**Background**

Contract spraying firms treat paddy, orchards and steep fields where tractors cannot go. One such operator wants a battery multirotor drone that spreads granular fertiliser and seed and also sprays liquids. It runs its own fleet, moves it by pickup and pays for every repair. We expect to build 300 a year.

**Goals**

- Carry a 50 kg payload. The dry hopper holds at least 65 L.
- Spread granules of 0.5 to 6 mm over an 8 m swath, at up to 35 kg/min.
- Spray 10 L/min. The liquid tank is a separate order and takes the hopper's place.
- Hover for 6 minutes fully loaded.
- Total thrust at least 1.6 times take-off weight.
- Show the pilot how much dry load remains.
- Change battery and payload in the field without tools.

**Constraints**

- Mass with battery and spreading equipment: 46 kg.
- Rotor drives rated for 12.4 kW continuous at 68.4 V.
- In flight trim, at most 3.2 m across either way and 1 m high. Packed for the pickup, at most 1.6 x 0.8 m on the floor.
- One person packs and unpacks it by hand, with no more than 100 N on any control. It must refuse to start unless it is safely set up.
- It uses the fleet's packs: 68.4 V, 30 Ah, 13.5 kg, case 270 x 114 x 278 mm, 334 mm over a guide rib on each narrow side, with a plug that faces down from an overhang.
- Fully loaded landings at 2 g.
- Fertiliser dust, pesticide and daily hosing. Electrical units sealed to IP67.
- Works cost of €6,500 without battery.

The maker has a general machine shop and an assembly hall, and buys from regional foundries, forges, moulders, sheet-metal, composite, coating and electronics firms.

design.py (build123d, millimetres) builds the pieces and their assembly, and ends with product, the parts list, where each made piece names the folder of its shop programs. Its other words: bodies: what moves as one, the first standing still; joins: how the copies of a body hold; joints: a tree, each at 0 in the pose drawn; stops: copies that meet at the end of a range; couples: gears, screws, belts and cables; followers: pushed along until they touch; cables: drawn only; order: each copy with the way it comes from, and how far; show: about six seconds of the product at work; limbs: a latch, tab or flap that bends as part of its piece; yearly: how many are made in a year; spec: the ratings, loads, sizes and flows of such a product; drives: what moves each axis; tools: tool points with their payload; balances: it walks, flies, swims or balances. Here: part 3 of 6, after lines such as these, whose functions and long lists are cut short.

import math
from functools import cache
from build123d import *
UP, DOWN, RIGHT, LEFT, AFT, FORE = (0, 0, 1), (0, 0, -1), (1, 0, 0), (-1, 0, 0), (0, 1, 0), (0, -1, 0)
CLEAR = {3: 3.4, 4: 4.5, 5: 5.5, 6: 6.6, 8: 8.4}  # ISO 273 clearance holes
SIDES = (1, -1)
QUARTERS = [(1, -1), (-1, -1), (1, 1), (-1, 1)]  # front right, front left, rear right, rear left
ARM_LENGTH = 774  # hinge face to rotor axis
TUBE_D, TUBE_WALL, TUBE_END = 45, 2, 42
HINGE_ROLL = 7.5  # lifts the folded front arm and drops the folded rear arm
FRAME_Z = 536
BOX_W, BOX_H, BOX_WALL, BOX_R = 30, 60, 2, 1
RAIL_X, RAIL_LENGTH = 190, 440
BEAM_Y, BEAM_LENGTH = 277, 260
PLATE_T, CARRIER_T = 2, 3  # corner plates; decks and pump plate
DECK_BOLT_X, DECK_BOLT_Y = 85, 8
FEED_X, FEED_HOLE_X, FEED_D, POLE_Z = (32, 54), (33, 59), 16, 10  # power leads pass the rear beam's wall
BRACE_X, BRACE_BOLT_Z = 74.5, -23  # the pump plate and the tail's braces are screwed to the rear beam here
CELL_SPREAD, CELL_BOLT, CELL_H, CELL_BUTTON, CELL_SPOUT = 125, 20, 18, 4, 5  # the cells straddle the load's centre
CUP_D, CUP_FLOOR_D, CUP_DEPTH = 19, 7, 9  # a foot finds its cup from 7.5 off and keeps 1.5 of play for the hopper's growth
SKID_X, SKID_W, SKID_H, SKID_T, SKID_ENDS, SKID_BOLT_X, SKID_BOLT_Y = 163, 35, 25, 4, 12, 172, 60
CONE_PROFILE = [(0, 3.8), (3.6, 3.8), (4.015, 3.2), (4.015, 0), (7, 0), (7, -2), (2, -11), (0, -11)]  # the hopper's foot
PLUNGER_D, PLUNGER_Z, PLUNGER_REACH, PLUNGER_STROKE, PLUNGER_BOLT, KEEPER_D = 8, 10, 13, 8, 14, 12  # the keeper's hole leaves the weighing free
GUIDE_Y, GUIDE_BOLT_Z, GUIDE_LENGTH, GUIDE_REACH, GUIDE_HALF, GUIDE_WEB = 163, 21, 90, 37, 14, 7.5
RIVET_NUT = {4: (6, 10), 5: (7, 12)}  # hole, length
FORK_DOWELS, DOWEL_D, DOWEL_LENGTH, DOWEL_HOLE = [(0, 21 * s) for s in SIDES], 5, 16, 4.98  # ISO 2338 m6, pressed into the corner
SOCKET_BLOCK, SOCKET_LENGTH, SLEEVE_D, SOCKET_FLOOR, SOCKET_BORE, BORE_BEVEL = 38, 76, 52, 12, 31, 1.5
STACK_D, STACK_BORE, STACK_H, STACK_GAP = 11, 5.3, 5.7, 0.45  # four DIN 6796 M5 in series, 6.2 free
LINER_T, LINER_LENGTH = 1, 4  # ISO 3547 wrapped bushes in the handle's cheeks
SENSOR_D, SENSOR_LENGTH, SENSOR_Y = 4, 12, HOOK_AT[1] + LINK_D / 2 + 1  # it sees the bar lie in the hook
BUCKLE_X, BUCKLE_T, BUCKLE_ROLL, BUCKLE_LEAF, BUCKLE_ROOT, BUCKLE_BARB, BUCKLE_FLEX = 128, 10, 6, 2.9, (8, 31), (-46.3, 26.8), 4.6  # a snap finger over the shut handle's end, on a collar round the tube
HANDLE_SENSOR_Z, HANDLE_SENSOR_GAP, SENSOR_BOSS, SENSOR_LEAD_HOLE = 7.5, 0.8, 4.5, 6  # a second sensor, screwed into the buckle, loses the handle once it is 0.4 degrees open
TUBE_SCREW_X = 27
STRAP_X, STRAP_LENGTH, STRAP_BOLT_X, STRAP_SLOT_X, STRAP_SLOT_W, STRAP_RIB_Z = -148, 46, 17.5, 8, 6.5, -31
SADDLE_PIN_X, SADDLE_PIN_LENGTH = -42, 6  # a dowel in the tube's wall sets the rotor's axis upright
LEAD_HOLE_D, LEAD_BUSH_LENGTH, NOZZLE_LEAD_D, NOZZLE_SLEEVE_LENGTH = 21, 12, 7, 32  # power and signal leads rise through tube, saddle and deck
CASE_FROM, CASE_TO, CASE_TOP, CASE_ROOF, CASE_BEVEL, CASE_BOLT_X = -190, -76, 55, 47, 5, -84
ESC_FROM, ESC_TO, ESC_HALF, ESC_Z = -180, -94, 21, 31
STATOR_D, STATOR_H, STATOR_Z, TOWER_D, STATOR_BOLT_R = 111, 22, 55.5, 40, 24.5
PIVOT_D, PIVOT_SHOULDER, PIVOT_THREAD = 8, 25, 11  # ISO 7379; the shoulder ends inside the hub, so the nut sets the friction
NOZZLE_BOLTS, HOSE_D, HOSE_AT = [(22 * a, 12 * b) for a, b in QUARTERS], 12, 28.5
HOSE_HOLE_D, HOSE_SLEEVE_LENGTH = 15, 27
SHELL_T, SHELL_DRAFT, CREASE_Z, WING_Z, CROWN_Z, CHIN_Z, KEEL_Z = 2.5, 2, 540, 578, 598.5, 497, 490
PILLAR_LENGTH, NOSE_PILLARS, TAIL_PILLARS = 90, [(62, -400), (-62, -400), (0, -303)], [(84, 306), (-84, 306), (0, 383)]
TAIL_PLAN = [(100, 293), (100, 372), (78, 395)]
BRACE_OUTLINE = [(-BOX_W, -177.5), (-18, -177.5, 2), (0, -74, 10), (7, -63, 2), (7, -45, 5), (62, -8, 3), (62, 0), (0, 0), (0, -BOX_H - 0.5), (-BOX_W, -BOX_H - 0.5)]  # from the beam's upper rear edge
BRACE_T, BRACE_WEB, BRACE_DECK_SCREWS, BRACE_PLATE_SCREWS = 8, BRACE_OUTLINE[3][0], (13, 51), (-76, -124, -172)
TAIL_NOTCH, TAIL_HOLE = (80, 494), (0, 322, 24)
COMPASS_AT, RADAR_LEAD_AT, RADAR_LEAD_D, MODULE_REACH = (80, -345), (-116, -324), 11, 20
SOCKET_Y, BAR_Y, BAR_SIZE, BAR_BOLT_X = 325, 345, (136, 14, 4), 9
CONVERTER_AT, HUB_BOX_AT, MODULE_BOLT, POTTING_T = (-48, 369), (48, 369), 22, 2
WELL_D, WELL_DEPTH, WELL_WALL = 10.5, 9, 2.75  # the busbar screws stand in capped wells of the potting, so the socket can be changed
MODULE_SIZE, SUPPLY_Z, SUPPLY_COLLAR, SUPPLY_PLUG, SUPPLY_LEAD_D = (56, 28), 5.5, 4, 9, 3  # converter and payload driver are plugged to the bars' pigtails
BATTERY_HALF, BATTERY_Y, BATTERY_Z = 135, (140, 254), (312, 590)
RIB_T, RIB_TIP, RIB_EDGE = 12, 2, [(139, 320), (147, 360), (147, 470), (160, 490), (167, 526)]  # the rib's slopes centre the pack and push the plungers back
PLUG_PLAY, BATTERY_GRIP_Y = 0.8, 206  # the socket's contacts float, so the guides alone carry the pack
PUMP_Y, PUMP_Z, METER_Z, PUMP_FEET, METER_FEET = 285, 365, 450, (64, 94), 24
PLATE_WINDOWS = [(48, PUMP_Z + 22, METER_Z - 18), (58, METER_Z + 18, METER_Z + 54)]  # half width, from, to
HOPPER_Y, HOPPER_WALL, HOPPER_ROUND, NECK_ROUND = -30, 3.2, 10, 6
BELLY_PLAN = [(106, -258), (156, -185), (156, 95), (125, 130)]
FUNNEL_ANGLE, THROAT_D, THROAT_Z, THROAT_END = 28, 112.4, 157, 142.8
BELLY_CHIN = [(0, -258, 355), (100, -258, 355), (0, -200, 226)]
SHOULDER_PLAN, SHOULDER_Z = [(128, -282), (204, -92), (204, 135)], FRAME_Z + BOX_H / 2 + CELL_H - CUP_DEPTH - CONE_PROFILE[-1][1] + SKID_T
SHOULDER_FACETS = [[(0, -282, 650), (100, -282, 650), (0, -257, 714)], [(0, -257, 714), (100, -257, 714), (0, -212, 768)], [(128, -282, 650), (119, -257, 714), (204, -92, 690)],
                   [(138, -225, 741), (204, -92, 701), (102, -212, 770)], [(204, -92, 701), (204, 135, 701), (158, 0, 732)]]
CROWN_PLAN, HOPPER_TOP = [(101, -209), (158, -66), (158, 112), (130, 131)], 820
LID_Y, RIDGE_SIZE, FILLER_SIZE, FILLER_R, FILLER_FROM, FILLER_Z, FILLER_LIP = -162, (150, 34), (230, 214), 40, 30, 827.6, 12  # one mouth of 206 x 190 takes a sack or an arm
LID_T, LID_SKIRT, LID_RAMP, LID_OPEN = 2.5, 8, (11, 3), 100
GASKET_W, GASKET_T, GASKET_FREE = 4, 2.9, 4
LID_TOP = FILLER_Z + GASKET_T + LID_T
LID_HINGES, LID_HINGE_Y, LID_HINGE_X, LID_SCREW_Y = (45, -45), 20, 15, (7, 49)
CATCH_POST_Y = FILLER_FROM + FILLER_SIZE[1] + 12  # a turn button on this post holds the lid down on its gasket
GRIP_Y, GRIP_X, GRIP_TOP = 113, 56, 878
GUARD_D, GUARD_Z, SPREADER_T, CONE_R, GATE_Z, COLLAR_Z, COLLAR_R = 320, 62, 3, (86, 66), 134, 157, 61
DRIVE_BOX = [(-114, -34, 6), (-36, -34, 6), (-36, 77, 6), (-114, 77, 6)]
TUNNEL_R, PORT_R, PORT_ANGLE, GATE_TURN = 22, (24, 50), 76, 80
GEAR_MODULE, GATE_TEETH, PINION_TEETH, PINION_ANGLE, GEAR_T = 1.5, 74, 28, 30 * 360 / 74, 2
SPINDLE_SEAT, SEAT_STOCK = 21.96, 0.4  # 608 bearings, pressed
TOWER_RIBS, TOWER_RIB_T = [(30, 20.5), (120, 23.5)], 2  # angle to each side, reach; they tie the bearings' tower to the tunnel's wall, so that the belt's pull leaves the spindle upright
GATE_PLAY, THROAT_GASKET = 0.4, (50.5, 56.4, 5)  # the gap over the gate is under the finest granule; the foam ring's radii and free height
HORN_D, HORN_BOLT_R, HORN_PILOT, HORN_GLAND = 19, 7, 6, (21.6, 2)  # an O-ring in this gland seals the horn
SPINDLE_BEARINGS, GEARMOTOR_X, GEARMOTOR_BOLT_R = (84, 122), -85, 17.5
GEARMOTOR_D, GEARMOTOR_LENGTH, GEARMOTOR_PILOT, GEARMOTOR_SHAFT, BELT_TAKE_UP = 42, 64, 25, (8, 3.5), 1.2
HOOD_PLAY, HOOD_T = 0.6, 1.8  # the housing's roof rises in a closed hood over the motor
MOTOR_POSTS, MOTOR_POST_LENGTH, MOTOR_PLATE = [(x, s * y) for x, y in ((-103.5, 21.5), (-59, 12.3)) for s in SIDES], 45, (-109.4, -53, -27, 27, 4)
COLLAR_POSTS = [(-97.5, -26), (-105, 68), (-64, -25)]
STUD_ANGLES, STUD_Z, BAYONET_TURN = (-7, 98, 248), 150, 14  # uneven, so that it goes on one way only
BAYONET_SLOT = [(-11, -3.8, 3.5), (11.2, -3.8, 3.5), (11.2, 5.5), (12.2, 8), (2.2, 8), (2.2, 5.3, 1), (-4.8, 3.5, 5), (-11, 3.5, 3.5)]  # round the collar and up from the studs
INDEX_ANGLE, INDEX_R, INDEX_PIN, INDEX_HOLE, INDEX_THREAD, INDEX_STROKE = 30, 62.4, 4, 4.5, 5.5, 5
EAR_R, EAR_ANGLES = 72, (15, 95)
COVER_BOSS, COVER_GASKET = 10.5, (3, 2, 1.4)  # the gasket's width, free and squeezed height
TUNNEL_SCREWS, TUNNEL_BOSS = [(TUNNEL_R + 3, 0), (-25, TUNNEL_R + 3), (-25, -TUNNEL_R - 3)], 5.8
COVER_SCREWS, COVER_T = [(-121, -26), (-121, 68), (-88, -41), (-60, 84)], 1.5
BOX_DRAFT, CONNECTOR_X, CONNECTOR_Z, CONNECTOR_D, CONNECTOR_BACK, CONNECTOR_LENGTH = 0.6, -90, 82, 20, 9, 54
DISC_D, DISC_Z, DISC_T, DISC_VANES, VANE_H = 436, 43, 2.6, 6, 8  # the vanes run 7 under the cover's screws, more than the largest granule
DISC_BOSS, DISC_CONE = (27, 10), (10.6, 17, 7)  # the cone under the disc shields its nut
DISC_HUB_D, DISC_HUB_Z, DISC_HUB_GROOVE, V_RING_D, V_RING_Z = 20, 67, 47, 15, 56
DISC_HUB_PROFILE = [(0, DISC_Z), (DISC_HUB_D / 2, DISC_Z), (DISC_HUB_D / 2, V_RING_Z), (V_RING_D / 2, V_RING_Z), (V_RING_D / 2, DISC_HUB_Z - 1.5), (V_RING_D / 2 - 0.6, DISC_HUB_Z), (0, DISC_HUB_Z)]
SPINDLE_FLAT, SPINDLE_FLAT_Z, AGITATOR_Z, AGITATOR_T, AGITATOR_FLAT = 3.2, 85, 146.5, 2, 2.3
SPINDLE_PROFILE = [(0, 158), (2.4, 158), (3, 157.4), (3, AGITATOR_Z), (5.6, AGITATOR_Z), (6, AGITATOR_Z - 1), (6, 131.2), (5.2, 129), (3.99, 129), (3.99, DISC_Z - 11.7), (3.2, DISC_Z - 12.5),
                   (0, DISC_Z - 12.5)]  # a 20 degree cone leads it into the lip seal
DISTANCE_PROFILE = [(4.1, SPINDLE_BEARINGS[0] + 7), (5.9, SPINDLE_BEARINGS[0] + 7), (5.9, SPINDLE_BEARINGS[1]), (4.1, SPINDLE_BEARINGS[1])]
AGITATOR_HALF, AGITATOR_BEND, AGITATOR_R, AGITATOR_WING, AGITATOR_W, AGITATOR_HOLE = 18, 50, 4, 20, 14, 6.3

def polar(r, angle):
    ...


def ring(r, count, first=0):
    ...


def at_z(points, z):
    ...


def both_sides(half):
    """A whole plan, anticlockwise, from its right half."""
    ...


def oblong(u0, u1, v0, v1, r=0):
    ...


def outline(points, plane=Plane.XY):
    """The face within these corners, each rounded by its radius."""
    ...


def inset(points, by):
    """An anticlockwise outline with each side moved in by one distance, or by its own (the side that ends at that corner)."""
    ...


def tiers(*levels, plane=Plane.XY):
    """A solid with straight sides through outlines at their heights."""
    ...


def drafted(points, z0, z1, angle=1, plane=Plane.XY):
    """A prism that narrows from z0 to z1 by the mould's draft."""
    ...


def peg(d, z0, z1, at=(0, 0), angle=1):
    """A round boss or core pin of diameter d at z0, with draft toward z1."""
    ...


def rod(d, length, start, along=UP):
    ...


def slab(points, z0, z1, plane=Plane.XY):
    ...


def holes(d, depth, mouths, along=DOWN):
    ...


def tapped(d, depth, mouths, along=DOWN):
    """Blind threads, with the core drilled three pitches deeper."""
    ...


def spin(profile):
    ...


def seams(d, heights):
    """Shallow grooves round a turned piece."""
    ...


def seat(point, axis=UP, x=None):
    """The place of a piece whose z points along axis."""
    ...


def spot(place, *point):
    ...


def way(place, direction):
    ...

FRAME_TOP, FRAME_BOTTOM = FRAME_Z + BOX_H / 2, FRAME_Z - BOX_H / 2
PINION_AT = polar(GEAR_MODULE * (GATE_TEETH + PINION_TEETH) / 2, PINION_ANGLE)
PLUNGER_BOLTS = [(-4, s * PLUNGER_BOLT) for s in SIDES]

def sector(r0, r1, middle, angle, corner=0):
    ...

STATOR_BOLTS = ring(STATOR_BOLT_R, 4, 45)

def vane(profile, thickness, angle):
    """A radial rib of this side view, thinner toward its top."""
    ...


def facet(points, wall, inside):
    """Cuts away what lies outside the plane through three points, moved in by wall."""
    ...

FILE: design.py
TAIL_RIM = both_sides([(*p, 6) for p in TAIL_PLAN])
TAIL_FLOOR = FRAME_TOP - PILLAR_LENGTH
TAIL_BOLTS = [(at[0] + s * MODULE_BOLT, at[1]) for at in (CONVERTER_AT, HUB_BOX_AT) for s in SIDES] + [(s * 26, SOCKET_Y) for s in SIDES]
BRACE_FEET = [(s * BRACE_X, BEAM_Y + BOX_W / 2 + y) for s in SIDES for y in BRACE_DECK_SCREWS]
BRACE_BACKS = [(s * BRACE_X, FRAME_TOP + z) for s in SIDES for z in BRACE_PLATE_SCREWS]


@cache
def tail_tub_body(wall=0.0):
    with BuildPart() as body:
        add(drafted(inset(TAIL_RIM, wall), FRAME_TOP, TAIL_FLOOR - SHELL_T + wall, 1.5))
        chamfer(body.edges().group_by(Axis.Z)[0], 2.5 - wall * 0.58)
    return body.part


def tub_notch():
    return drafted(oblong(-TAIL_NOTCH[0], TAIL_NOTCH[0], 285, 300), TAIL_NOTCH[1], FRAME_TOP + 1, -1)


@cache
def make_tail_tub():
    with BuildPart() as tub:
        add(tail_tub_body())
        add(tail_tub_body(SHELL_T), mode=Mode.SUBTRACT)
        add(tub_notch(), mode=Mode.SUBTRACT)
        holes(CLEAR[4], SHELL_T, at_z(TAIL_PILLARS, TAIL_FLOOR))
        holes(TAIL_HOLE[2], SHELL_T, [(*TAIL_HOLE[:2], TAIL_FLOOR)])
    return tub.part


@cache
def make_tail_deck():
    front = [(93, BEAM_Y - BOX_W / 2, 3), (93, TAIL_PLAN[0][1], 2)]
    with BuildPart() as deck:
        extrude(outline(both_sides(front + [(*p, 3) for p in TAIL_PLAN])), CARRIER_T)
        add(slab(oblong(-18.5, 18.5, SOCKET_Y - 20.5, SOCKET_Y + 20.5, 2), 0, CARRIER_T), mode=Mode.SUBTRACT)
        holes(CLEAR[5], CARRIER_T, [(s * DECK_BOLT_X, BEAM_Y + DECK_BOLT_Y, 0) for s in SIDES], UP)
        holes(CLEAR[4], CARRIER_T, at_z(TAIL_PILLARS + TAIL_BOLTS + BRACE_FEET, 0), UP)
    return deck.part


@cache
def make_tail_brace():
    with BuildPart() as brace:
        extrude(outline(BRACE_OUTLINE), BRACE_T)
        holes(CLEAR[4], BRACE_WEB, [(0, BRACE_BOLT_Z - BOX_H / 2, BRACE_T / 2)], RIGHT)
        tapped(4, 9, [(x, 0, BRACE_T / 2) for x in BRACE_DECK_SCREWS], FORE)
        tapped(4, 9, [(-BOX_W, y, BRACE_T / 2) for y in BRACE_PLATE_SCREWS], RIGHT)
    return brace.part


@cache
def make_busbar():
    with BuildPart() as bar:
        with BuildSketch():
            RectangleRounded(*BAR_SIZE[:2], 2)
        extrude(amount=BAR_SIZE[2])
        holes(CLEAR[5], BAR_SIZE[2], [(s * BAR_BOLT_X, 0, 0) for s in SIDES], UP)
        holes(6.2, BAR_SIZE[2], [(s * x, 0, 0) for s in SIDES for x in FEED_X], UP)
    return bar.part


PUMP_PLATE_BOLTS = [(s * x, PUMP_Z) for s in SIDES for x in PUMP_FEET] + [(s * METER_FEET, METER_Z) for s in SIDES]


@cache
def make_pump_plate():
    bolt, side = FRAME_Z + BRACE_BOLT_Z, BRACE_X + 6.5
    with BuildPart() as plate:
        extrude(outline(both_sides([(104, PUMP_Z - 12, 6), (104, PUMP_Z + 20, 6), (side, PUMP_Z + 50, 20), (side, bolt + 9, 6)])), CARRIER_T)
        holes(CLEAR[5], CARRIER_T, [(s * BRACE_X, bolt, 0) for s in SIDES], UP)
        holes(CLEAR[4], CARRIER_T, at_z(PUMP_PLATE_BOLTS + BRACE_BACKS, 0), UP)
        add([slab(oblong(-half, half, low, high, 10), 0, CARRIER_T) for half, low, high in PLATE_WINDOWS], mode=Mode.SUBTRACT)
    return plate.part


# ---------------------------------------------------------------- hopper

def rounded_off(wall):
    """Grows the core that has been built into a body with round edges."""
    offset(amount=HOPPER_ROUND - wall, kind=Kind.ARC)


def filler_plan(by=0.0, y=0):
    return inset(oblong(-FILLER_SIZE[0] / 2, FILLER_SIZE[0] / 2, y + FILLER_FROM, y + FILLER_FROM + FILLER_SIZE[1], FILLER_R), by)


@cache
def hopper_body(wall=0.0):
    """The closed body as it leaves the mould; with wall, the room inside it."""
    r, rise = HOPPER_ROUND, math.tan(math.radians(FUNNEL_ANGLE))
    with BuildPart() as belly:
        add(slab(inset(both_sides(BELLY_PLAN), r), THROAT_Z, SHOULDER_Z + 40))
        foot = THROAT_D / 2 - r / math.sin(math.radians(FUNNEL_ANGLE))
        add(Solid.make_cone(foot, foot + 500 / rise, 500, Plane((0, HOPPER_Y, THROAT_Z), x_dir=AFT, z_dir=UP)), mode=Mode.INTERSECT)
        facet(BELLY_CHIN, r, (0, 0, 400))
        rounded_off(wall)
    with BuildPart() as shoulder:
        add(slab(inset(both_sides(SHOULDER_PLAN), r), SHOULDER_Z + r, 765))
        for points in SHOULDER_FACETS:
            for s in SIDES if points[0][0] else SIDES[:1]:
                facet([(s * x, y, z) for x, y, z in points], r, (0, 0, 650))
        rounded_off(wall)
    with BuildPart() as crown:
        add(slab(inset(both_sides(CROWN_PLAN), r), 680, HOPPER_TOP - r))
        rounded_off(wall)
    with BuildPart() as top:
        add(slab(filler_plan(wall, LID_Y), HOPPER_TOP - 8, FILLER_Z - wall))
        add(slab(inset(oblong(-RIDGE_SIZE[0] / 2, RIDGE_SIZE[0] / 2, LID_Y - RIDGE_SIZE[1] / 2, LID_Y + RIDGE_SIZE[1] / 2, 8), wall), HOPPER_TOP - 8, LID_TOP - wall))
        fillet([edge for face in top.faces().filter_by(Plane.XY) if face.center().Z > HOPPER_TOP for edge in face.edges()], NECK_ROUND - wall)
    with BuildPart() as body:
        add([belly.part, shoulder.part, crown.part, top.part])
        add(rod(THROAT_D - 2 * wall, 40, (0, HOPPER_Y, THROAT_END - 6 + wall)))
        if wall:  # the powder rounds the ledges inside
            size, plan = 0.6 * wall, both_sides([(*p, r) for p in BELLY_PLAN])
            chamfer([edge for face in body.faces().filter_by(Plane.XY) if abs(face.center().Z - HOPPER_TOP + wall) < 0.01 for wire in face.inner_wires() for edge in wire.edges()], 0.55 * wall)
            add(tiers((inset(plan, wall + 0.1), SHOULDER_Z + wall - size), (inset(plan, [wall + 0.1 if k == len(BELLY_PLAN) else wall - size for k in range(len(plan))]), SHOULDER_Z + wall + 0.1)))
    return body.part


SKID_BOLTS = [(SKID_BOLT_X, s * SKID_BOLT_Y) for s in SIDES]
SKID_PILOTS = [(s * x, HOPPER_Y + y, SHOULDER_Z) for s in SIDES for x, y in SKID_BOLTS]
CONES = [(RAIL_X - CELL_BUTTON, s * CELL_SPREAD) for s in SIDES]
CATCH_PILOT = (0, LID_Y + CATCH_POST_Y, HOPPER_TOP)
HINGE_SCREWS = [x + s * LID_HINGE_X for x in LID_HINGES for s in SIDES]
HOPPER_PILOTS = [(x, LID_Y + LID_SCREW_Y[0], LID_TOP) for x in HINGE_SCREWS] + [(s * GRIP_X, GRIP_Y, HOPPER_TOP) for s in SIDES]


@cache
def make_hopper():
    with BuildPart() as hopper:
        add(hopper_body())
        add(hopper_body(HOPPER_WALL), mode=Mode.SUBTRACT)
        add(slab(filler_plan(FILLER_LIP, LID_Y), FILLER_Z - 5, FILLER_Z), mode=Mode.SUBTRACT)
        holes(THROAT_D + 2, 7, [(0, HOPPER_Y, THROAT_END)])
        holes(RIVET_NUT[4][0], 5, HOPPER_PILOTS)
        holes(RIVET_NUT[4][0], 5, SKID_PILOTS, UP)
        holes(RIVET_NUT[5][0], 5, [CATCH_PILOT])
        for d, angle in [*[(RIVET_NUT[4][0], angle) for angle in STUD_ANGLES], (INDEX_HOLE, INDEX_ANGLE)]:
            x, y = polar(THROAT_D / 2 + 1, angle)
            holes(d, 6, [(x, HOPPER_Y + y, STUD_Z)], (-x, -y, 0))
    return hopper.part


SKID_TOP, SKID_UNDER = SHOULDER_Z, SHOULDER_Z - SKID_T
SKID_SECTION = [(SKID_X, SKID_TOP), (SKID_X, SKID_TOP - SKID_H), (SKID_X + SKID_T, SKID_TOP - SKID_H), (SKID_X + SKID_T, SKID_UNDER), (SKID_X + SKID_W, SKID_UNDER), (SKID_X + SKID_W, SKID_TOP)]


@cache
def make_hopper_skid():
    """An angle that spreads the load cells' push over the hopper's ledge; a plunger in its leg keeps the hopper down"""
    with BuildPart() as skid:
        extrude(outline(SKID_SECTION, Plane.XZ), CELL_SPREAD + SKID_ENDS, both=True)
        holes(8, SKID_T, at_z(CONES, SKID_TOP))
        holes(CLEAR[4], SKID_T, at_z(SKID_BOLTS, SKID_TOP))
        holes(KEEPER_D, SKID_T, [(SKID_X, 0, FRAME_TOP + PLUNGER_Z)], RIGHT)
    return skid.part


@cache
def make_hopper_foot():
    with BuildPart() as foot:
        spin(CONE_PROFILE)
    return foot.part


@cache
def lid_body(wall=0.0):
    (run, rise), skirt, middle = LID_RAMP, wall - LID_T - 2, FILLER_FROM + FILLER_SIZE[1] / 2
    with BuildPart() as body:  # the turn button rides up the ramp round the edge
        add(tiers((filler_plan(skirt), LID_TOP - LID_SKIRT), (filler_plan(skirt + 0.1), LID_TOP - rise - 0.75 * wall), (filler_plan(skirt + run - 0.9 * wall), LID_TOP - wall)))
        add(drafted(inset(oblong(-80, 80, middle - 70, middle + 70, 24), wall), LID_TOP - wall, LID_TOP + 7 - wall, 4))  # stiffener and grip
    return body.part


LID_SCREWS = [(x, LID_SCREW_Y[1]) for x in HINGE_SCREWS]


def lid_pilots():
    return [peg(2.7, LID_TOP, LID_TOP - 9, at, 0.5) for at in LID_SCREWS]


@cache
def make_hopper_lid():
    with BuildPart() as lid:
        add(lid_body())
        add(lid_body(LID_T), mode=Mode.SUBTRACT)
        add([peg(7, LID_TOP - 1, LID_TOP - 9, at) for at in LID_SCREWS])
        add(lid_pilots(), mode=Mode.SUBTRACT)
    return lid.part


GASKET_EDGES = (NECK_ROUND + 1, NECK_ROUND + 1 + GASKET_W)


@cache
def make_lid_gasket():
    with BuildPart() as gasket:
        extrude(outline(filler_plan(GASKET_EDGES[0])), GASKET_FREE)
        extrude(outline(filler_plan(GASKET_EDGES[1])), GASKET_FREE, mode=Mode.SUBTRACT)
    return gasket.part


# ---------------------------------------------------------------- spreader

GEARMOTOR_BOLTS, HORN_BOLTS = ring(GEARMOTOR_BOLT_R, 4, 45), ring(HORN_BOLT_R, 4)
SERVO_POSTS = [(PINION_AT[0] + x, PINION_AT[1]) for x in (-34, 14)]
EARS = [polar(EAR_R, angle) for angle in EAR_ANGLES]
SERVO_FLANGE_Z, GUARD_TOP, GATE_FLOOR = 121, GUARD_Z + SPREADER_T, GATE_Z - SPREADER_T
GATE_ROOF, GEARMOTOR_FACE = GATE_Z + GEAR_T + GATE_PLAY, GATE_FLOOR - MOTOR_POST_LENGTH
THROAT_FLOOR = GATE_ROOF + SPREADER_T
CONNECTOR_SEAT = seat((CONNECTOR_X, DRIVE_BOX[2][1] - (CONNECTOR_Z - GUARD_Z) * math.tan(math.radians(BOX_DRAFT)), CONNECTOR_Z), (0, *polar(1, BOX_DRAFT)), RIGHT)


def ports(z, height, turn=0):
    """The two openings that the granules fall through"""
    return [Solid.extrude(Pos(0, 0, z) * sector(*PORT_R, middle - turn, PORT_ANGLE, 3), (0, 0, height)) for middle in (90, 270)]


def cone_radius(z):
    return CONE_R[0] + (CONE_R[1] - CONE_R[0]) * (z - GUARD_Z) / (GATE_Z - GUARD_Z)


def drive_plan():
    """The drive box with the belt's tunnel to the spindle."""
    r = TUNNEL_R
    return [*DRIVE_BOX[:2], (DRIVE_BOX[1][0], -r, 3), (r, -r, r - 0.5), (r, r, r - 0.5), (DRIVE_BOX[2][0], r, 3), *DRIVE_BOX[2:]]

def motor_hood(wall=0.0):
    """The room over the motor, long enough to tension the belt; with wall, the hood round it."""
    r = GEARMOTOR_D / 2 + HOOD_PLAY + wall
    plan = oblong(GEARMOTOR_X - BELT_TAKE_UP - r, GEARMOTOR_X + BELT_TAKE_UP + r, -r, r, r - 0.3)
    return drafted(plan, GEARMOTOR_FACE + GEARMOTOR_LENGTH + HOOD_PLAY + wall, GATE_FLOOR, -0.55)


@cache
def spreader_body():
    with BuildPart() as body:
        spin([(0, GUARD_Z), (GUARD_D / 2, GUARD_Z), (GUARD_D / 2 - 0.1, GUARD_TOP), (cone_radius(GUARD_TOP), GUARD_TOP), (CONE_R[1], GATE_Z), (0, GATE_Z)])
        add([drafted(DRIVE_BOX, GUARD_Z, GATE_Z, BOX_DRAFT), motor_hood(HOOD_T)])
        add([vane([(70, GUARD_Z + 1), (128, GUARD_Z + 1), (127.9, GUARD_TOP + 0.5), (90, GUARD_TOP + 5), (74, 100)], 2.2, angle) for angle in (-70, -10, 50, 100, -130)])
        add(peg(28, GATE_Z, GATE_Z + 2.6))  # the gate turns on this
        add([peg(7, 94, GATE_Z, at, 0.6) for at in EARS])
        add([peg(7, GUARD_Z + 1, GUARD_Z + COVER_BOSS, at) for at in COVER_SCREWS])
    return body.part


@cache
def housing_rooms():
    """The chute for the granules, and the room of the drive with its hood and the rebate for the cover's gasket."""
    t, plan = SPREADER_T, drive_plan()
    with BuildPart() as chute:
        add(Solid.make_cone(CONE_R[0] - t, cone_radius(GATE_FLOOR) - t, GATE_FLOOR - GUARD_Z, Plane((0, 0, GUARD_Z))))
        add(drafted(inset(plan, 0.9), GUARD_Z, GATE_Z, -0.5), mode=Mode.SUBTRACT)
        boss = drafted(oblong(-TUNNEL_BOSS, TUNNEL_BOSS / 2, -TUNNEL_BOSS / 2, TUNNEL_BOSS / 2, TUNNEL_BOSS / 2 - 0.3), GUARD_Z, GATE_Z, -0.5)
        add([Pos(at) * Rot(0, 0, turn) * boss for at, turn in zip(TUNNEL_SCREWS, (0, 90, -90))], mode=Mode.SUBTRACT)
    return [chute.part, drafted(inset(plan, t), GUARD_Z, GATE_FLOOR, BOX_DRAFT), motor_hood(), slab(inset(plan, -0.3), GUARD_Z, GUARD_Z + COVER_GASKET[2])]


def bearing_seats(stock=0.0):
    """The lower seat, and the upper one with its seal's; with stock, as they are moulded."""
    seats = [(SPINDLE_BEARINGS[0], SPINDLE_BEARINGS[0] + 7), (SPINDLE_BEARINGS[1] + 15, SPINDLE_BEARINGS[1])]
    return [peg(SPINDLE_SEAT - stock, mouth, floor, angle=0.6) if stock else rod(SPINDLE_SEAT, abs(floor - mouth), (0, 0, min(mouth, floor))) for mouth, floor in seats]


def ear_pilots():
    return [peg(2.5, GATE_Z, GATE_Z - 14, at, 0.5) for at in EARS]


def cover_pilots():
    return [peg(2.5, GUARD_Z, GUARD_Z + COVER_BOSS - 1.5, at, 0.5) for at in COVER_SCREWS + TUNNEL_SCREWS]


@cache
def spreader_housing_moulding():
    t = SPREADER_T
    with BuildPart() as housing:
        add(spreader_body())
        add(housing_rooms(), mode=Mode.SUBTRACT)
        add(peg(27.8, GATE_FLOOR, SPINDLE_BEARINGS[0], angle=0.5))
        for angle, reach in TOWER_RIBS:
            rib = drafted(oblong(SPINDLE_SEAT / 2, reach, -TOWER_RIB_T / 2, TOWER_RIB_T / 2), GATE_FLOOR, SPINDLE_BEARINGS[0] + 2, 0.55)
            add([Rot(0, 0, s * angle) * rib for s in SIDES])
        add([peg(7.2, GATE_FLOOR, SERVO_FLANGE_Z, at) for at in SERVO_POSTS])
        add([*bearing_seats(SEAT_STOCK), *ear_pilots(), peg(20, SPINDLE_BEARINGS[0] + 7, SPINDLE_BEARINGS[1], angle=0.5)], mode=Mode.SUBTRACT)
        add(ports(GATE_FLOOR, t), mode=Mode.SUBTRACT)
        add([peg(2.4, SERVO_FLANGE_Z, GATE_FLOOR, at, 0.5) for at in SERVO_POSTS], mode=Mode.SUBTRACT)
        holes(CLEAR[3], t, at_z(MOTOR_POSTS + COLLAR_POSTS, GATE_Z))
        holes(HORN_D + 0.4, t, [(*PINION_AT, GATE_Z)])
        holes(*HORN_GLAND, [(*PINION_AT, GATE_Z)])
        add(cover_pilots(), mode=Mode.SUBTRACT)
    return housing.part


@cache
def make_spreader_housing():
    with BuildPart() as housing:
        add(spreader_housing_moulding())
        add(bearing_seats(), mode=Mode.SUBTRACT)
        holes(CONNECTOR_D, SPREADER_T + 2, [spot(CONNECTOR_SEAT, 0, 0, 1)], way(CONNECTOR_SEAT, DOWN))
    return housing.part


@cache
def make_belt_cover():
    plan = [(-127, -47, 8), (-76, -47, 4), (-70, -34, 4), *drive_plan()[1:6], (DRIVE_BOX[2][0], 90, 8), (-127, 90, 8)]
    with BuildPart() as cover:
        with BuildSketch():
            add(outline(plan))
            with Locations(TUNNEL_SCREWS):
                Circle(5)
        extrude(amount=COVER_T)
        holes(V_RING_D + 2, COVER_T, [(0, 0, COVER_T)])
        holes(3.2, COVER_T, at_z(COVER_SCREWS + TUNNEL_SCREWS, COVER_T))
    return cover.part


@cache
def make_cover_gasket():
    width, free, _ = COVER_GASKET
    with BuildPart() as gasket:
        extrude(outline(drive_plan()), free)
        extrude(outline(inset(drive_plan(), width)), free, mode=Mode.SUBTRACT)
    return gasket.part


@cache
def collar_body():
    with BuildPart() as body:
        spin([(0, GATE_Z), (CONE_R[1], GATE_Z), (CONE_R[1] - 1.5, GATE_ROOF + 0.6), (COLLAR_R + 0.3, THROAT_FLOOR), (COLLAR_R, COLLAR_Z), (0, COLLAR_Z)])
        add(drafted(inset(DRIVE_BOX, 0.75), GATE_Z, COLLAR_Z - 1, 1))
        add([Rot(0, 0, angle) * slab(oblong(COLLAR_R, EAR_R + 5, -5, 5, 4), GATE_Z, GATE_Z + 2.5) for angle in EAR_ANGLES])
        add(Rot(0, 0, INDEX_ANGLE) * drafted(oblong(COLLAR_R - 6, INDEX_R + 0.1, -7, 7, 1), GATE_Z, COLLAR_Z, 0.52))
    return body.part


@cache
def collar_room():
    """Under the collar: the gate's flat room, and that of the pinion and the motor's top"""
    with BuildPart() as room:
        add(drafted(inset(DRIVE_BOX, 0.75 + SPREADER_T), GATE_Z, COLLAR_Z - 1 - SPREADER_T, 1))
        add(peg(THROAT_D + 2 * SPREADER_T + 0.8, GATE_Z, COLLAR_Z, angle=-1), mode=Mode.SUBTRACT)
        add(peg(2 * CONE_R[1] - 6.6, GATE_Z, GATE_ROOF, angle=27))
    return room.part


def bayonet_slots(reach=COLLAR_R + 1):
    """Each is drawn out of the mould along an axis: right, aft and fore."""
    middles = [(*polar(THROAT_D / 2 + 2.5, angle + BAYONET_TURN / 2), STUD_Z) for angle in STUD_ANGLES]
    planes = [Plane(Vector(middle) - Vector(out) * Vector(middle).dot(Vector(out)), x_dir=Vector(UP).cross(Vector(out)), z_dir=out) for middle, out in zip(middles, (RIGHT, AFT, FORE))]
    return [drafted(inset(BAYONET_SLOT, 0.06), THROAT_D / 2 - 7.5, reach, -0.6, plane) for plane in planes]


@cache
def spreader_collar_moulding():
    with BuildPart() as collar:
        add(collar_body())
        add([collar_room(), peg(THROAT_D + 0.7, THROAT_FLOOR, COLLAR_Z, angle=-1), *ports(GATE_ROOF, SPREADER_T)], mode=Mode.SUBTRACT)
        holes(28.4, SPREADER_T, [(0, 0, THROAT_FLOOR)])
        add([peg(6.6, COLLAR_Z - 2, GATE_Z, at, 0.6) for at in COLLAR_POSTS])
        add([peg(2.5, GATE_Z, GATE_Z + 11, at, 0.5) for at in COLLAR_POSTS], mode=Mode.SUBTRACT)
        holes(3.2, 2.5, at_z(EARS, GATE_Z), UP)
        add(bayonet_slots(), mode=Mode.SUBTRACT)
    return collar.part


@cache
def make_throat_gasket():
    with BuildPart() as gasket:
        spin(oblong(*THROAT_GASKET[:2], 0, THROAT_GASKET[2]))
    return gasket.part


@cache
def make_spreader_collar():
    with BuildPart() as collar:
        add(spreader_collar_moulding())
        x, y = polar(INDEX_R + 1, INDEX_ANGLE)
        holes(8, INDEX_THREAD + 3, [(x, y, STUD_Z)], (-x, -y, 0))
    return collar.part


GEAR_BACKLASH = 0.2


def spur_outline(teeth):
    """Involute teeth of 20 degrees, a tooth on +x."""
    pitch, pressure = GEAR_MODULE * teeth / 2, math.radians(20)
    base, root, tip = pitch * math.cos(pressure), pitch - 1.25 * GEAR_MODULE, pitch + GEAR_MODULE

    def half(r):
        angle = math.acos(min(base / r, 1))
        return math.degrees((math.pi * GEAR_MODULE / 2 - GEAR_BACKLASH) / (2 * pitch) + math.tan(pressure) - pressure - math.tan(angle) + angle)

    edges = []
    for k in range(teeth):
        at = 360 * k / teeth
        up, down = ([polar(r, at + s * half(r)) for r in (root, pitch, tip)] for s in (-1, 1))
        edges += [Edge.make_three_point_arc(*up), Edge.make_line(up[2], down[2]), Edge.make_three_point_arc(*down[::-1]), Edge.make_line(down[0], polar(root, at + 360 / teeth - half(root)))]
    return Face(Wire(edges))


@cache
def make_metering_gate():
    with BuildPart() as gate:
        extrude(spur_outline(GATE_TEETH), GEAR_T, UP)
        holes(28.4, GEAR_T, [(0, 0, GEAR_T)])
        add(ports(0, GEAR_T, GATE_TURN), mode=Mode.SUBTRACT)
    return gate.part


def flatted(d, flat):
    """A round hole or shaft with one flat toward +x."""
    with BuildSketch() as section:
        Circle(d / 2)
        add(outline(oblong(flat, d, -d, d)), mode=Mode.SUBTRACT)
    return section.face()


def spindle_bore():
    return flatted(8.04, SPINDLE_FLAT + 0.02)


@cache
def make_gate_pinion():
    with BuildPart() as pinion:
        extrude(spur_outline(PINION_TEETH), GEAR_T, UP)
        holes(HORN_PILOT + 0.2, GEAR_T, [(0, 0, GEAR_T)])
        holes(3.2, GEAR_T, at_z(HORN_BOLTS, GEAR_T))
    return pinion.part


@cache
def make_spreader_spindle():
    with BuildPart() as spindle:
        spin(SPINDLE_PROFILE)
        add(slab(oblong(SPINDLE_FLAT, 6, -6, 6), SPINDLE_PROFILE[-1][1], SPINDLE_FLAT_Z), mode=Mode.SUBTRACT)
        add(slab(oblong(AGITATOR_FLAT, 6, -6, 6), AGITATOR_Z, SPINDLE_PROFILE[0][1]), mode=Mode.SUBTRACT)
    return spindle.part


@cache
def make_distance_tube():
    """Carries the disc nut's pull from one inner ring to the other"""
    with BuildPart() as tube:
        spin(DISTANCE_PROFILE)
    return tube.part


@cache
def make_motor_plate():
    """Its slots let the motor be moved to tension the belt"""
    with BuildPart() as plate:
        with BuildSketch():
            add(outline(oblong(*MOTOR_PLATE)))
            with Locations(MOTOR_POSTS):
                SlotCenterToCenter(2 * BELT_TAKE_UP, CLEAR[3], mode=Mode.SUBTRACT)
        extrude(amount=CARRIER_T)
        holes(GEARMOTOR_PILOT + 0.2, CARRIER_T, [(GEARMOTOR_X, 0, 0)], UP)
        holes(CLEAR[3], CARRIER_T, [(GEARMOTOR_X + x, y, 0) for x, y in GEARMOTOR_BOLTS], UP)
    return plate.part


def agitator_hole():
    return flatted(AGITATOR_HOLE, AGITATOR_FLAT + 0.15)


@cache
def make_agitator():
    along, rise = polar(AGITATOR_WING, AGITATOR_BEND)
    t, shift = AGITATOR_T, AGITATOR_T * math.tan(math.radians(AGITATOR_BEND / 2))
    back, lift = polar(t, 90 + AGITATOR_BEND)
    under, over = [(AGITATOR_HALF, 0, AGITATOR_R + t), (AGITATOR_HALF + along, rise)], [(AGITATOR_HALF + along + back, rise + lift), (AGITATOR_HALF - shift, t, AGITATOR_R)]
    with BuildPart() as agitator:
        extrude(outline(both_sides(under + over), Plane.XZ), AGITATOR_W / 2, both=True)
        extrude(agitator_hole(), t, UP, mode=Mode.SUBTRACT)
    return agitator.part


@cache
def make_disc_hub():
    with BuildPart() as hub:
        spin(DISC_HUB_PROFILE)
        seams(DISC_HUB_D, [DISC_HUB_GROOVE])
        extrude(Pos(0, 0, DISC_Z) * spindle_bore(), DISC_HUB_Z - DISC_Z, UP, mode=Mode.SUBTRACT)
    return hub.part


@cache
def make_spreading_disc():
    r, z, t, bore, (boss, high), (inner, outer, deep) = DISC_D / 2, DISC_Z, DISC_T, DISC_HUB_D / 2, DISC_BOSS, DISC_CONE
    cone = [(inner, z), (inner + 0.3, z - deep), (inner + 2.7, z - deep), (outer, z)]
    with BuildPart() as disc:
        spin([(bore - 1, z), *cone, (r, z), (r - 0.1, z + 1.5), (r - 40, z + t), (boss / 2, z + t), (boss / 2 - 0.2, z + high), (bore - 1, z + high)])
        add([vane([(bore + 1, z + 1), (r - 8, z + 1), (r - 8.1, z + 2.4), (150, z + VANE_H), (bore + 1, z + VANE_H)], 2.4, 360 * k / DISC_VANES) for k in range(DISC_VANES)])
        add(make_disc_hub(), mode=Mode.SUBTRACT)
    return disc.part


# ---------------------------------------------------------------- standard parts

CAP_HEAD = {3: (5.5, 2.5), 4: (7, 3), 5: (8.5, 4), 6: (10, 5)}  # ISO 4762: head, key
BUTTON_HEAD = {3: (5.7, 1.65, 2), 4: (7.6, 2.2, 2.5), 5: (9.5, 2.75, 3), 6: (10.5, 3.3, 4), 8: (14, 4.4, 5)}  # ISO 7380: head, height, key
NUT = {4: (7, 5), 5: (8, 6.2), 6: (10, 7), 8: (13, 9.2)}  # ISO 10511: flats, height
THIN_NUT = {5: 2.5}  # ISO 4035: height


def hexagon(flats, z0, z1):
    return slab(ring(flats / math.sqrt(3), 6), z0, z1)


def shank(d, length):
    return [(d / 2, 0), (d / 2, 0.12 * d - length), (0.38 * d, -length), (0, -length)]


@cache
def make_cap_screw(d, length):
    head, key = CAP_HEAD[d]
    with BuildPart() as screw:
        spin([(0, d), (0.45 * head, d), (head / 2, 0.9 * d), (head / 2, 0), *shank(d, length)])
        add(hexagon(key, 0.45 * d, d), mode=Mode.SUBTRACT)
    return screw.part


@cache
def make_button_screw(d, length):
    head, high, key = BUTTON_HEAD[d]
    with BuildPart() as screw:
        spin([(0, high), (0.3 * head, high), (0.45 * head, 0.4 * high), (head / 2, 0.15 * high), (head / 2, 0), *shank(d, length)])
        add(hexagon(key, 0.4 * high, high), mode=Mode.SUBTRACT)
    return screw.part


@cache
def make_set_screw(d, length):
    with BuildPart() as screw:
        spin([(0, 0), *shank(d, length)])
        add(hexagon(d / 2, -d / 2, 0), mode=Mode.SUBTRACT)
    return screw.part


@cache
def make_tapping_screw(d, length):
    with BuildPart() as screw:
        spin([(0, 0.83 * d), (0.62 * d, 0.83 * d), (0.95 * d, 0.48 * d), (0.95 * d, 0), (d / 2, 0), (d / 2, 0.8 * d - length), (0.1 * d, -length), (0, -length)])
    return screw.part


@cache
def make_lock_nut(d):
    flats, high = NUT[d]
    with BuildPart() as nut:
        add(hexagon(flats, 0, 0.74 * high))
        add(rod(0.92 * flats, high, (0, 0, 0)))
        holes(d, high, [(0, 0, high)])
    return nut.part


@cache
def make_thin_nut(d):
    with BuildPart() as nut:
        add(hexagon(NUT[d][0], 0, THIN_NUT[d]))
        holes(d, THIN_NUT[d], [(0, 0, 0)], UP)
    return nut.part


@cache
def make_ring(bore, outside, width):
    """A washer, a bearing ring, a seal or a standoff."""
    with BuildPart() as band:
        spin(oblong(bore / 2, outside / 2, 0, width))
    return band.part


@cache
def make_dowel(d, length):
    with BuildPart() as dowel:
        add(rod(d, length, (0, 0, 0)))
        chamfer(dowel.edges().filter_by(GeomType.CIRCLE), 0.1 * d)
    return dowel.part


@cache
def make_o_ring(bore, cord):
    with BuildPart() as seal:
        Torus((bore + cord) / 2, cord / 2)
    return seal.part


@cache
def make_v_ring():
    """Its body is stretched on to the hub; its lip is drawn as it sits, bent back on the belt cover."""
    r, high = V_RING_D / 2 - 0.3, GUARD_Z - COVER_T - V_RING_Z
    with BuildPart() as seal:
        spin([(r, 0), (r + 3, 0), (r + 4, 2.6), (r + 1.6, 2.6), (r + 4, high - 0.6), (r + 4, high), (r + 3.3, high), (r, 3.2)])
    return seal.part


@cache
def make_shoulder_screw():
    with BuildPart() as screw:
        spin([(0, 5.5), (6, 5.5), (6.5, 5), (6.5, 0), (PIVOT_D / 2, 0), (PIVOT_D / 2, -PIVOT_SHOULDER), *[(r, z - PIVOT_SHOULDER) for r, z in shank(6, PIVOT_THREAD)]])
        add(hexagon(4, 2.2, 5.5), mode=Mode.SUBTRACT)
    return screw.part


@cache
def make_pillar(d, flats, length):
    with BuildPart() as pillar:
        add(hexagon(flats, 0, length))
        holes(d, 3 * d, [(0, 0, 0)], UP)
        holes(d, 3 * d, [(0, 0, length)])
    return pillar.part


CATCH_POST_LENGTH = LID_TOP - HOPPER_TOP


@cache
def make_catch_post():
    with BuildPart() as post:
        spin([(0, 0), *shank(5, 8)])
        add(hexagon(10, 0, CATCH_POST_LENGTH))
        holes(5, 11, [(0, 0, CATCH_POST_LENGTH)])
    return post.part


@cache
def make_rivet_nut(d):
    outside, length = RIVET_NUT[d]
    with BuildPart() as nut:
        spin([(d / 2, 0), (outside / 2, 0), (outside / 2, 0.5 - length), (outside / 2 - 0.5, -length), (d / 2, -length)])
    return nut.part


@cache
def make_panel_nut(d, flats):
    with BuildPart() as nut:
        add(hexagon(flats, 0, 4))
        holes(d, 4, [(0, 0, 4)])
    return nut.part


@cache
def make_grommet(hole, wall, bore, lip):
    r = hole / 2
    with BuildPart() as grommet:
        spin([(bore / 2, 1.5), (r + lip, 1.5, 0.8), (r + lip, 0), (r, 0), (r, -wall), (r + lip, -wall), (r + lip, -wall - 1.5, 0.8), (bore / 2, -wall - 1.5)])
    return grommet.part


@cache
def make_oval_grommet(length, width, wall, lip):
    """Its lips stand as far beyond the slot as its bore lies within it."""
    with BuildPart() as grommet:
        for z, height, beyond in ((0, lip, lip), (0, -wall, 0), (-wall, -lip, lip)):
            with BuildSketch(Plane.XY.offset(z)):
                SlotOverall(length + 2 * beyond, width + 2 * beyond)
                SlotOverall(length - 2 * lip, width - 2 * lip, mode=Mode.SUBTRACT)
            extrude(amount=height)
    return grommet.part


@cache
def make_sleeve(hole, length, bore):
    """A rubber bush with a flange on z = 0."""
    with BuildPart() as sleeve:
        spin([(bore / 2, 1), (hole / 2 + 1.5, 1), (hole / 2 + 1.5, 0), (hole / 2, 0), (hole / 2, -length), (bore / 2, -length)])
    return sleeve.part


# ---------------------------------------------------------------- bought units

SENSOR_LEAD_ANGLE = math.degrees(math.asin(HANDLE_SENSOR_Z / (TUBE_D / 2 - TUBE_WALL / 2)))


def carbon_tube(hand):
    start = SOCKET_FLOOR - ARM_LENGTH
    with BuildPart() as tube:
        add(rod(TUBE_D, TUBE_END - start, (start, 0, 0), RIGHT))
        holes(TUBE_D - 2 * TUBE_WALL, TUBE_END - start, [(start, 0, 0)], RIGHT)
        for d, x, angle in ((CLEAR[4], TUBE_SCREW_X, 90), (SENSOR_LEAD_HOLE, BUCKLE_X + BUCKLE_T / 2 + 1.5, -SENSOR_LEAD_ANGLE)):  # the buckle covers the holes for its sensor's lead
            across = Vector(0, *polar(1, hand * (angle + HINGE_ROLL)))
            holes(d, 60, [Vector(x - ARM_LENGTH, 0, 0) - across * 30], across)
        holes(LEAD_HOLE_D, 30, [(STRAP_X, 0, 0)], UP)
        holes(DOWEL_D + 0.1, 30, [(SADDLE_PIN_X, 0, 0)], UP)
        holes(HOSE_HOLE_D, 30, [(HOSE_AT, 0, 0)])
        holes(NOZZLE_LEAD_D, 30, [(0, 0, 0)])
    return tube.part


@cache
def make_arm_tube_right():
    return carbon_tube(1)


@cache
def make_arm_tube_left():
    return carbon_tube(-1)


@cache
def make_stator():
    with BuildPart() as stator:
        spin([(TOWER_D / 2 + 0.03, STATOR_Z), (STATOR_D / 2, STATOR_Z), (STATOR_D / 2, STATOR_Z + STATOR_H), (38, STATOR_Z + STATOR_H), (38, STATOR_Z + 3), (TOWER_D / 2 + 0.03, STATOR_Z + 3)])
        with Locations((0, 0, STATOR_Z + STATOR_H / 2)), PolarLocations(47.5, 36):
            Box(12, 6.4, STATOR_H + 7)
        holes(CLEAR[3], 3, at_z(STATOR_BOLTS, STATOR_Z), UP)
    return stator.part


@cache
def make_magnet_ring():
    with BuildPart() as rotor:
        spin(oblong(58.4, 60.97, 53.5, 79.5))
        with Locations((0, 0, STATOR_Z + STATOR_H / 2)), PolarLocations(57.3, 42):
            Box(2.6, 7, STATOR_H)
    return rotor.part


@cache
def make_speed_controller():
    with BuildPart() as unit:
        add(slab(oblong(ESC_FROM, ESC_TO, -ESC_HALF, ESC_HALF, 4), ESC_Z, CASE_ROOF))
    return unit.part


@cache
def make_lock_sensor():
    with BuildPart() as sensor:
        add(rod(SENSOR_D, SENSOR_LENGTH, (0, 0, 0), DOWN))
    return sensor.part


@cache
def make_link_spring():
    """The stack as it sits; its washers touch at their outer and inner rims in turn."""
    inner, outer, gap = STACK_BORE / 2, STACK_D / 2, STACK_GAP / 2
    slits = [[(outer, STACK_H / 2 - gap), (inner + 0.6, STACK_H / 2), (outer, STACK_H / 2 + gap)], *[[(inner, z + gap), (outer - 0.6, z), (inner, z - gap)] for z in (0.75 * STACK_H, 0.25 * STACK_H)]]
    with BuildPart() as stack:
        spin([(inner, 0), (inner + 1.3, 0), (outer, gap), *slits[0], (outer, STACK_H - gap), (inner + 1.3, STACK_H), (inner, STACK_H), *slits[1], *slits[2]])
    return stack.part


@cache
def make_liner(pin):
    return make_ring(pin + 0.05, pin + 2 * LINER_T + 0.04, LINER_LENGTH)


@cache
def make_load_cell():
    with BuildPart() as cell:
        add(slab(oblong(-15, 15, -26, 26, 4), 0, 5))
        add(drafted(oblong(-15, 13, -14, 14, 5), 5, CELL_H - 5, 5))
        add([rod(CUP_D + 2, CELL_H, (-CELL_BUTTON, 0, 0)), rod(8, CELL_SPOUT, (0, 0, 0), DOWN)])
        add(Solid.make_cone(CUP_FLOOR_D / 2, CUP_D / 2, CUP_DEPTH, Plane((-CELL_BUTTON, 0, CELL_H - CUP_DEPTH))), mode=Mode.SUBTRACT)
        holes(CLEAR[4], 5, [(0, s * CELL_BOLT, 5) for s in SIDES])
    return cell.part


PLUNGER_ENDS, PLUNGER_FLANGE = (-BOX_W / 2, 7), 4


@cache
def make_plunger_body():
    with BuildPart() as body:
        add(slab(oblong(*PLUNGER_ENDS, -20, 20, 3), 0, PLUNGER_FLANGE))
        add(slab([(-8, 0), (8, 0), (8, PLUNGER_Z + 7.5, 5), (-8, PLUNGER_Z + 7.5, 5)], *PLUNGER_ENDS, Plane.YZ))
        holes(PLUNGER_D + 0.1, BOX_W, [(PLUNGER_ENDS[0], 0, PLUNGER_Z)], RIGHT)
        holes(CLEAR[4], PLUNGER_FLANGE, at_z(PLUNGER_BOLTS, 0), UP)
    return body.part


@cache
def make_plunger_pin():
    (nose, back), r = PLUNGER_ENDS, PLUNGER_D / 2
    tip = nose - PLUNGER_REACH
    with BuildPart() as pin:
        revolve(outline([(tip, 0), (tip, r, 1.2), (back, r), (back, 6), (back + 9, 6), (back + 11, 9, 1), (back + 16, 9, 2), (back + 16, 0)], Plane.XZ), Axis.X)
    return pin.part


SOCKET_TOP, SOCKET_MOUTH = FRAME_TOP + 9, oblong(-14, 14, SOCKET_Y - 16, SOCKET_Y + 16, 3)
SOCKET_HALF, TAIL_TOP, SOCKET_FLANGE = 18, FRAME_TOP + CARRIER_T, 2


@cache
def make_battery():
    (y0, y1), (z0, z1), (tip, taper), reach = BATTERY_Y, BATTERY_Z, (z for _, z in RIB_EDGE[:2]), RIB_EDGE[-1][0]
    with BuildPart() as ribs:
        extrude(outline(both_sides([*RIB_EDGE, (reach, z1 - 5)]), Plane.XZ), GUIDE_HALF, both=True)
        blade = [(RIB_TIP / 2, tip), (RIB_T / 2, taper), (RIB_T / 2, FRAME_TOP), (GUIDE_HALF, FRAME_TOP), (GUIDE_HALF, z1)]  # its shoulder rests on the guide
        extrude(outline(both_sides(blade), Plane.YZ), reach, both=True, mode=Mode.INTERSECT)
        for s in SIDES:
            holes(PLUNGER_D + 0.6, PLUNGER_STROKE, [(s * reach, 0, FRAME_TOP + PLUNGER_Z)], (-s, 0, 0))
    with BuildPart() as pack:
        add(slab(oblong(-BATTERY_HALF, BATTERY_HALF, y0, y1, 14), z0, z1))
        fillet(pack.edges().filter_by(Plane.XY), 5)
        add([slab(oblong(s * (BATTERY_HALF - 2), s * (BATTERY_HALF + 1), y, y + 8), z0 + 10, z1 - 10) for s in SIDES for y in (185, 205, 225)], mode=Mode.SUBTRACT)
        add(Pos(0, GUIDE_Y, 0) * ribs.part)
        add(slab(oblong(-45, 45, y1 - 30, SOCKET_Y + 22, 10), SOCKET_TOP + 1, z1 + 8))
        plug = inset(SOCKET_MOUTH, PLUG_PLAY)
        add(tiers((inset(plug, 1.5), SOCKET_TOP - 18), (plug, SOCKET_TOP - 13), (plug, SOCKET_TOP + 1)))
        grip = both_sides([(62, z1), (74, z1), (64, z1 + 42, 12)])[1:-1] + [(-62, z1), (-55, z1 + 30, 5), (55, z1 + 30, 5), (62, z1)]
        extrude(outline(grip, Plane.XZ.offset(-BATTERY_GRIP_Y)), 11, both=True)
    return pack.part


BAR_BOLTS = [(a * BAR_BOLT_X, BAR_Y, FRAME_Z + b * POLE_Z) for a, b in QUARTERS]


@cache
def make_battery_socket():
    with BuildPart() as socket:
        add(slab(oblong(-SOCKET_HALF, SOCKET_HALF, SOCKET_Y - 20, BAR_Y, 2), FRAME_Z - 20, SOCKET_TOP))
        add(slab(oblong(-32, 32, SOCKET_Y - 26, SOCKET_Y + 26, 4), TAIL_TOP, TAIL_TOP + SOCKET_FLANGE))
        add(slab(SOCKET_MOUTH, SOCKET_TOP - 19, SOCKET_TOP), mode=Mode.SUBTRACT)
        holes(CLEAR[4], SOCKET_FLANGE, at_z(TAIL_BOLTS[-2:], TAIL_TOP), UP)
        holes(5, 10, BAR_BOLTS, FORE)
    return socket.part


PLUG_BODY, PLUG_PINS = oblong(-8, 8, -17, 17, 4), (8, 6)  # the pins of plus and return differ, which keys them


@cache
def make_power_socket():
    with BuildPart() as socket:
        add(slab(PLUG_BODY, 0, 16))
        add([rod(6, BAR_SIZE[2] + 1, (0, s * POLE_Z, 0), DOWN) for s in SIDES])
        for s, pin in zip(SIDES, PLUG_PINS):
            holes(pin, 12, [(0, s * POLE_Z, 16)])
    return socket.part


@cache
def make_power_plug(pin):
    """One pole in a sealing boot, slim enough to be drawn through grommet, ducts and hinge."""
    with BuildPart() as plug:
        spin([(0, 32), (4, 32), (5, 29), (5, 16), (pin / 2, 16), (pin / 2, 5.6), (pin / 2 - 0.6, 5), (0, 5)])
    return plug.part


@cache
def make_busbar_potting():
    """Cast on the bench round the bars and the solder joints of their sockets and pigtails, in a form that leaves the battery socket's seat and the screws' wells open."""
    (length, width, thickness), t = BAR_SIZE, POTTING_T
    back, high, boss = BAR_Y + thickness, POLE_Z + width / 2 + t, BAR_BOLT_X + WELL_D / 2 + WELL_WALL
    bar = slab(oblong(-length / 2, length / 2, -width / 2, width / 2, 2), 0, thickness)
    with BuildPart() as block:
        for half, reach in ((length / 2 + t, t + 1), (boss, WELL_DEPTH)):
            add(slab(oblong(-half, half, FRAME_Z - high, FRAME_Z + high, 3), t - BAR_Y, -back - reach, Plane.XZ))
        add(slab(oblong(-SOCKET_HALF - 0.2, SOCKET_HALF + 0.2, BAR_Y - t, BAR_Y), FRAME_BOTTOM, FRAME_TOP), mode=Mode.SUBTRACT)
        for name, piece in (("Busbar", bar), ("Power socket", make_power_socket())):
            add([at * piece for at in PLACES[name]], mode=Mode.SUBTRACT)
        holes(WELL_D, WELL_DEPTH, [(x, back, z) for x, _, z in BAR_BOLTS], AFT)
        for s in SIDES:
            holes(SUPPLY_LEAD_D, t, [(s * length / 2, BAR_Y + thickness / 2, FRAME_Z + pole * POLE_Z) for pole in SIDES], (s, 0, 0))
    return block.part


@cache
def make_terminal_cap():
    r = WELL_D / 2
    with BuildPart() as cap:
        spin([(0, 1.5), (r + 1.5, 1.5, 0.8), (r + 1.5, 0), (r, 0), (r, -4.5), (r - 0.5, -5), (0, -5)])
    return cap.part


def module(width, length, high, bolts, d):
    """A sealed electronics case standing on z = 0, with tapped feet."""
    with BuildPart() as case:
        add(slab(oblong(-width / 2, width / 2, -length / 2, length / 2, 4), 0, high))
        chamfer(case.edges().group_by(Axis.Z)[-1], 1.5)
        if bolts:
            holes(d, 9, at_z(bolts, 0), UP)
    return case.part


TAIL_MODULE_BOLTS, NOSE_MODULE_BOLTS = [(s * MODULE_BOLT, 0) for s in SIDES], [(0, s * MODULE_REACH) for s in SIDES]
WEIGH_PORTS = [(a * 20, b * 12) for a, b in QUARTERS] + [(20, 0)]


SUPPLY_BODY, SUPPLY_NOSE = oblong(-6, 6, -4.5, 4.5, 1.5), [(-4.5, -3), (4.5, -3), (4.5, 3, 2.5), (-4.5, 3, 2.5)]  # the nose's two round corners key it
SUPPLY_PORT = seat((MODULE_SIZE[0] / 2 + SUPPLY_COLLAR, 0, SUPPLY_Z), RIGHT, AFT)


def tail_module(high):
    with BuildPart() as case:
        add(module(*MODULE_SIZE, high, TAIL_MODULE_BOLTS, 4))
        add(SUPPLY_PORT * slab(SUPPLY_BODY, -SUPPLY_COLLAR, 0))
        add(SUPPLY_PORT * slab(inset(SUPPLY_NOSE, 0.02), -SUPPLY_COLLAR, 0), mode=Mode.SUBTRACT)
    return case.part


@cache
def make_supply_plug():
    with BuildPart() as plug:
        add([slab(SUPPLY_BODY, 0, SUPPLY_PLUG), slab(SUPPLY_NOSE, -SUPPLY_COLLAR, 0)])
    return plug.part


@cache
def make_converter():
    return tail_module(26)


@cache
def make_payload_driver():
    return tail_module(44)


@cache
def make_flight_controller():
    return module(64, 44, 18, [], 0)
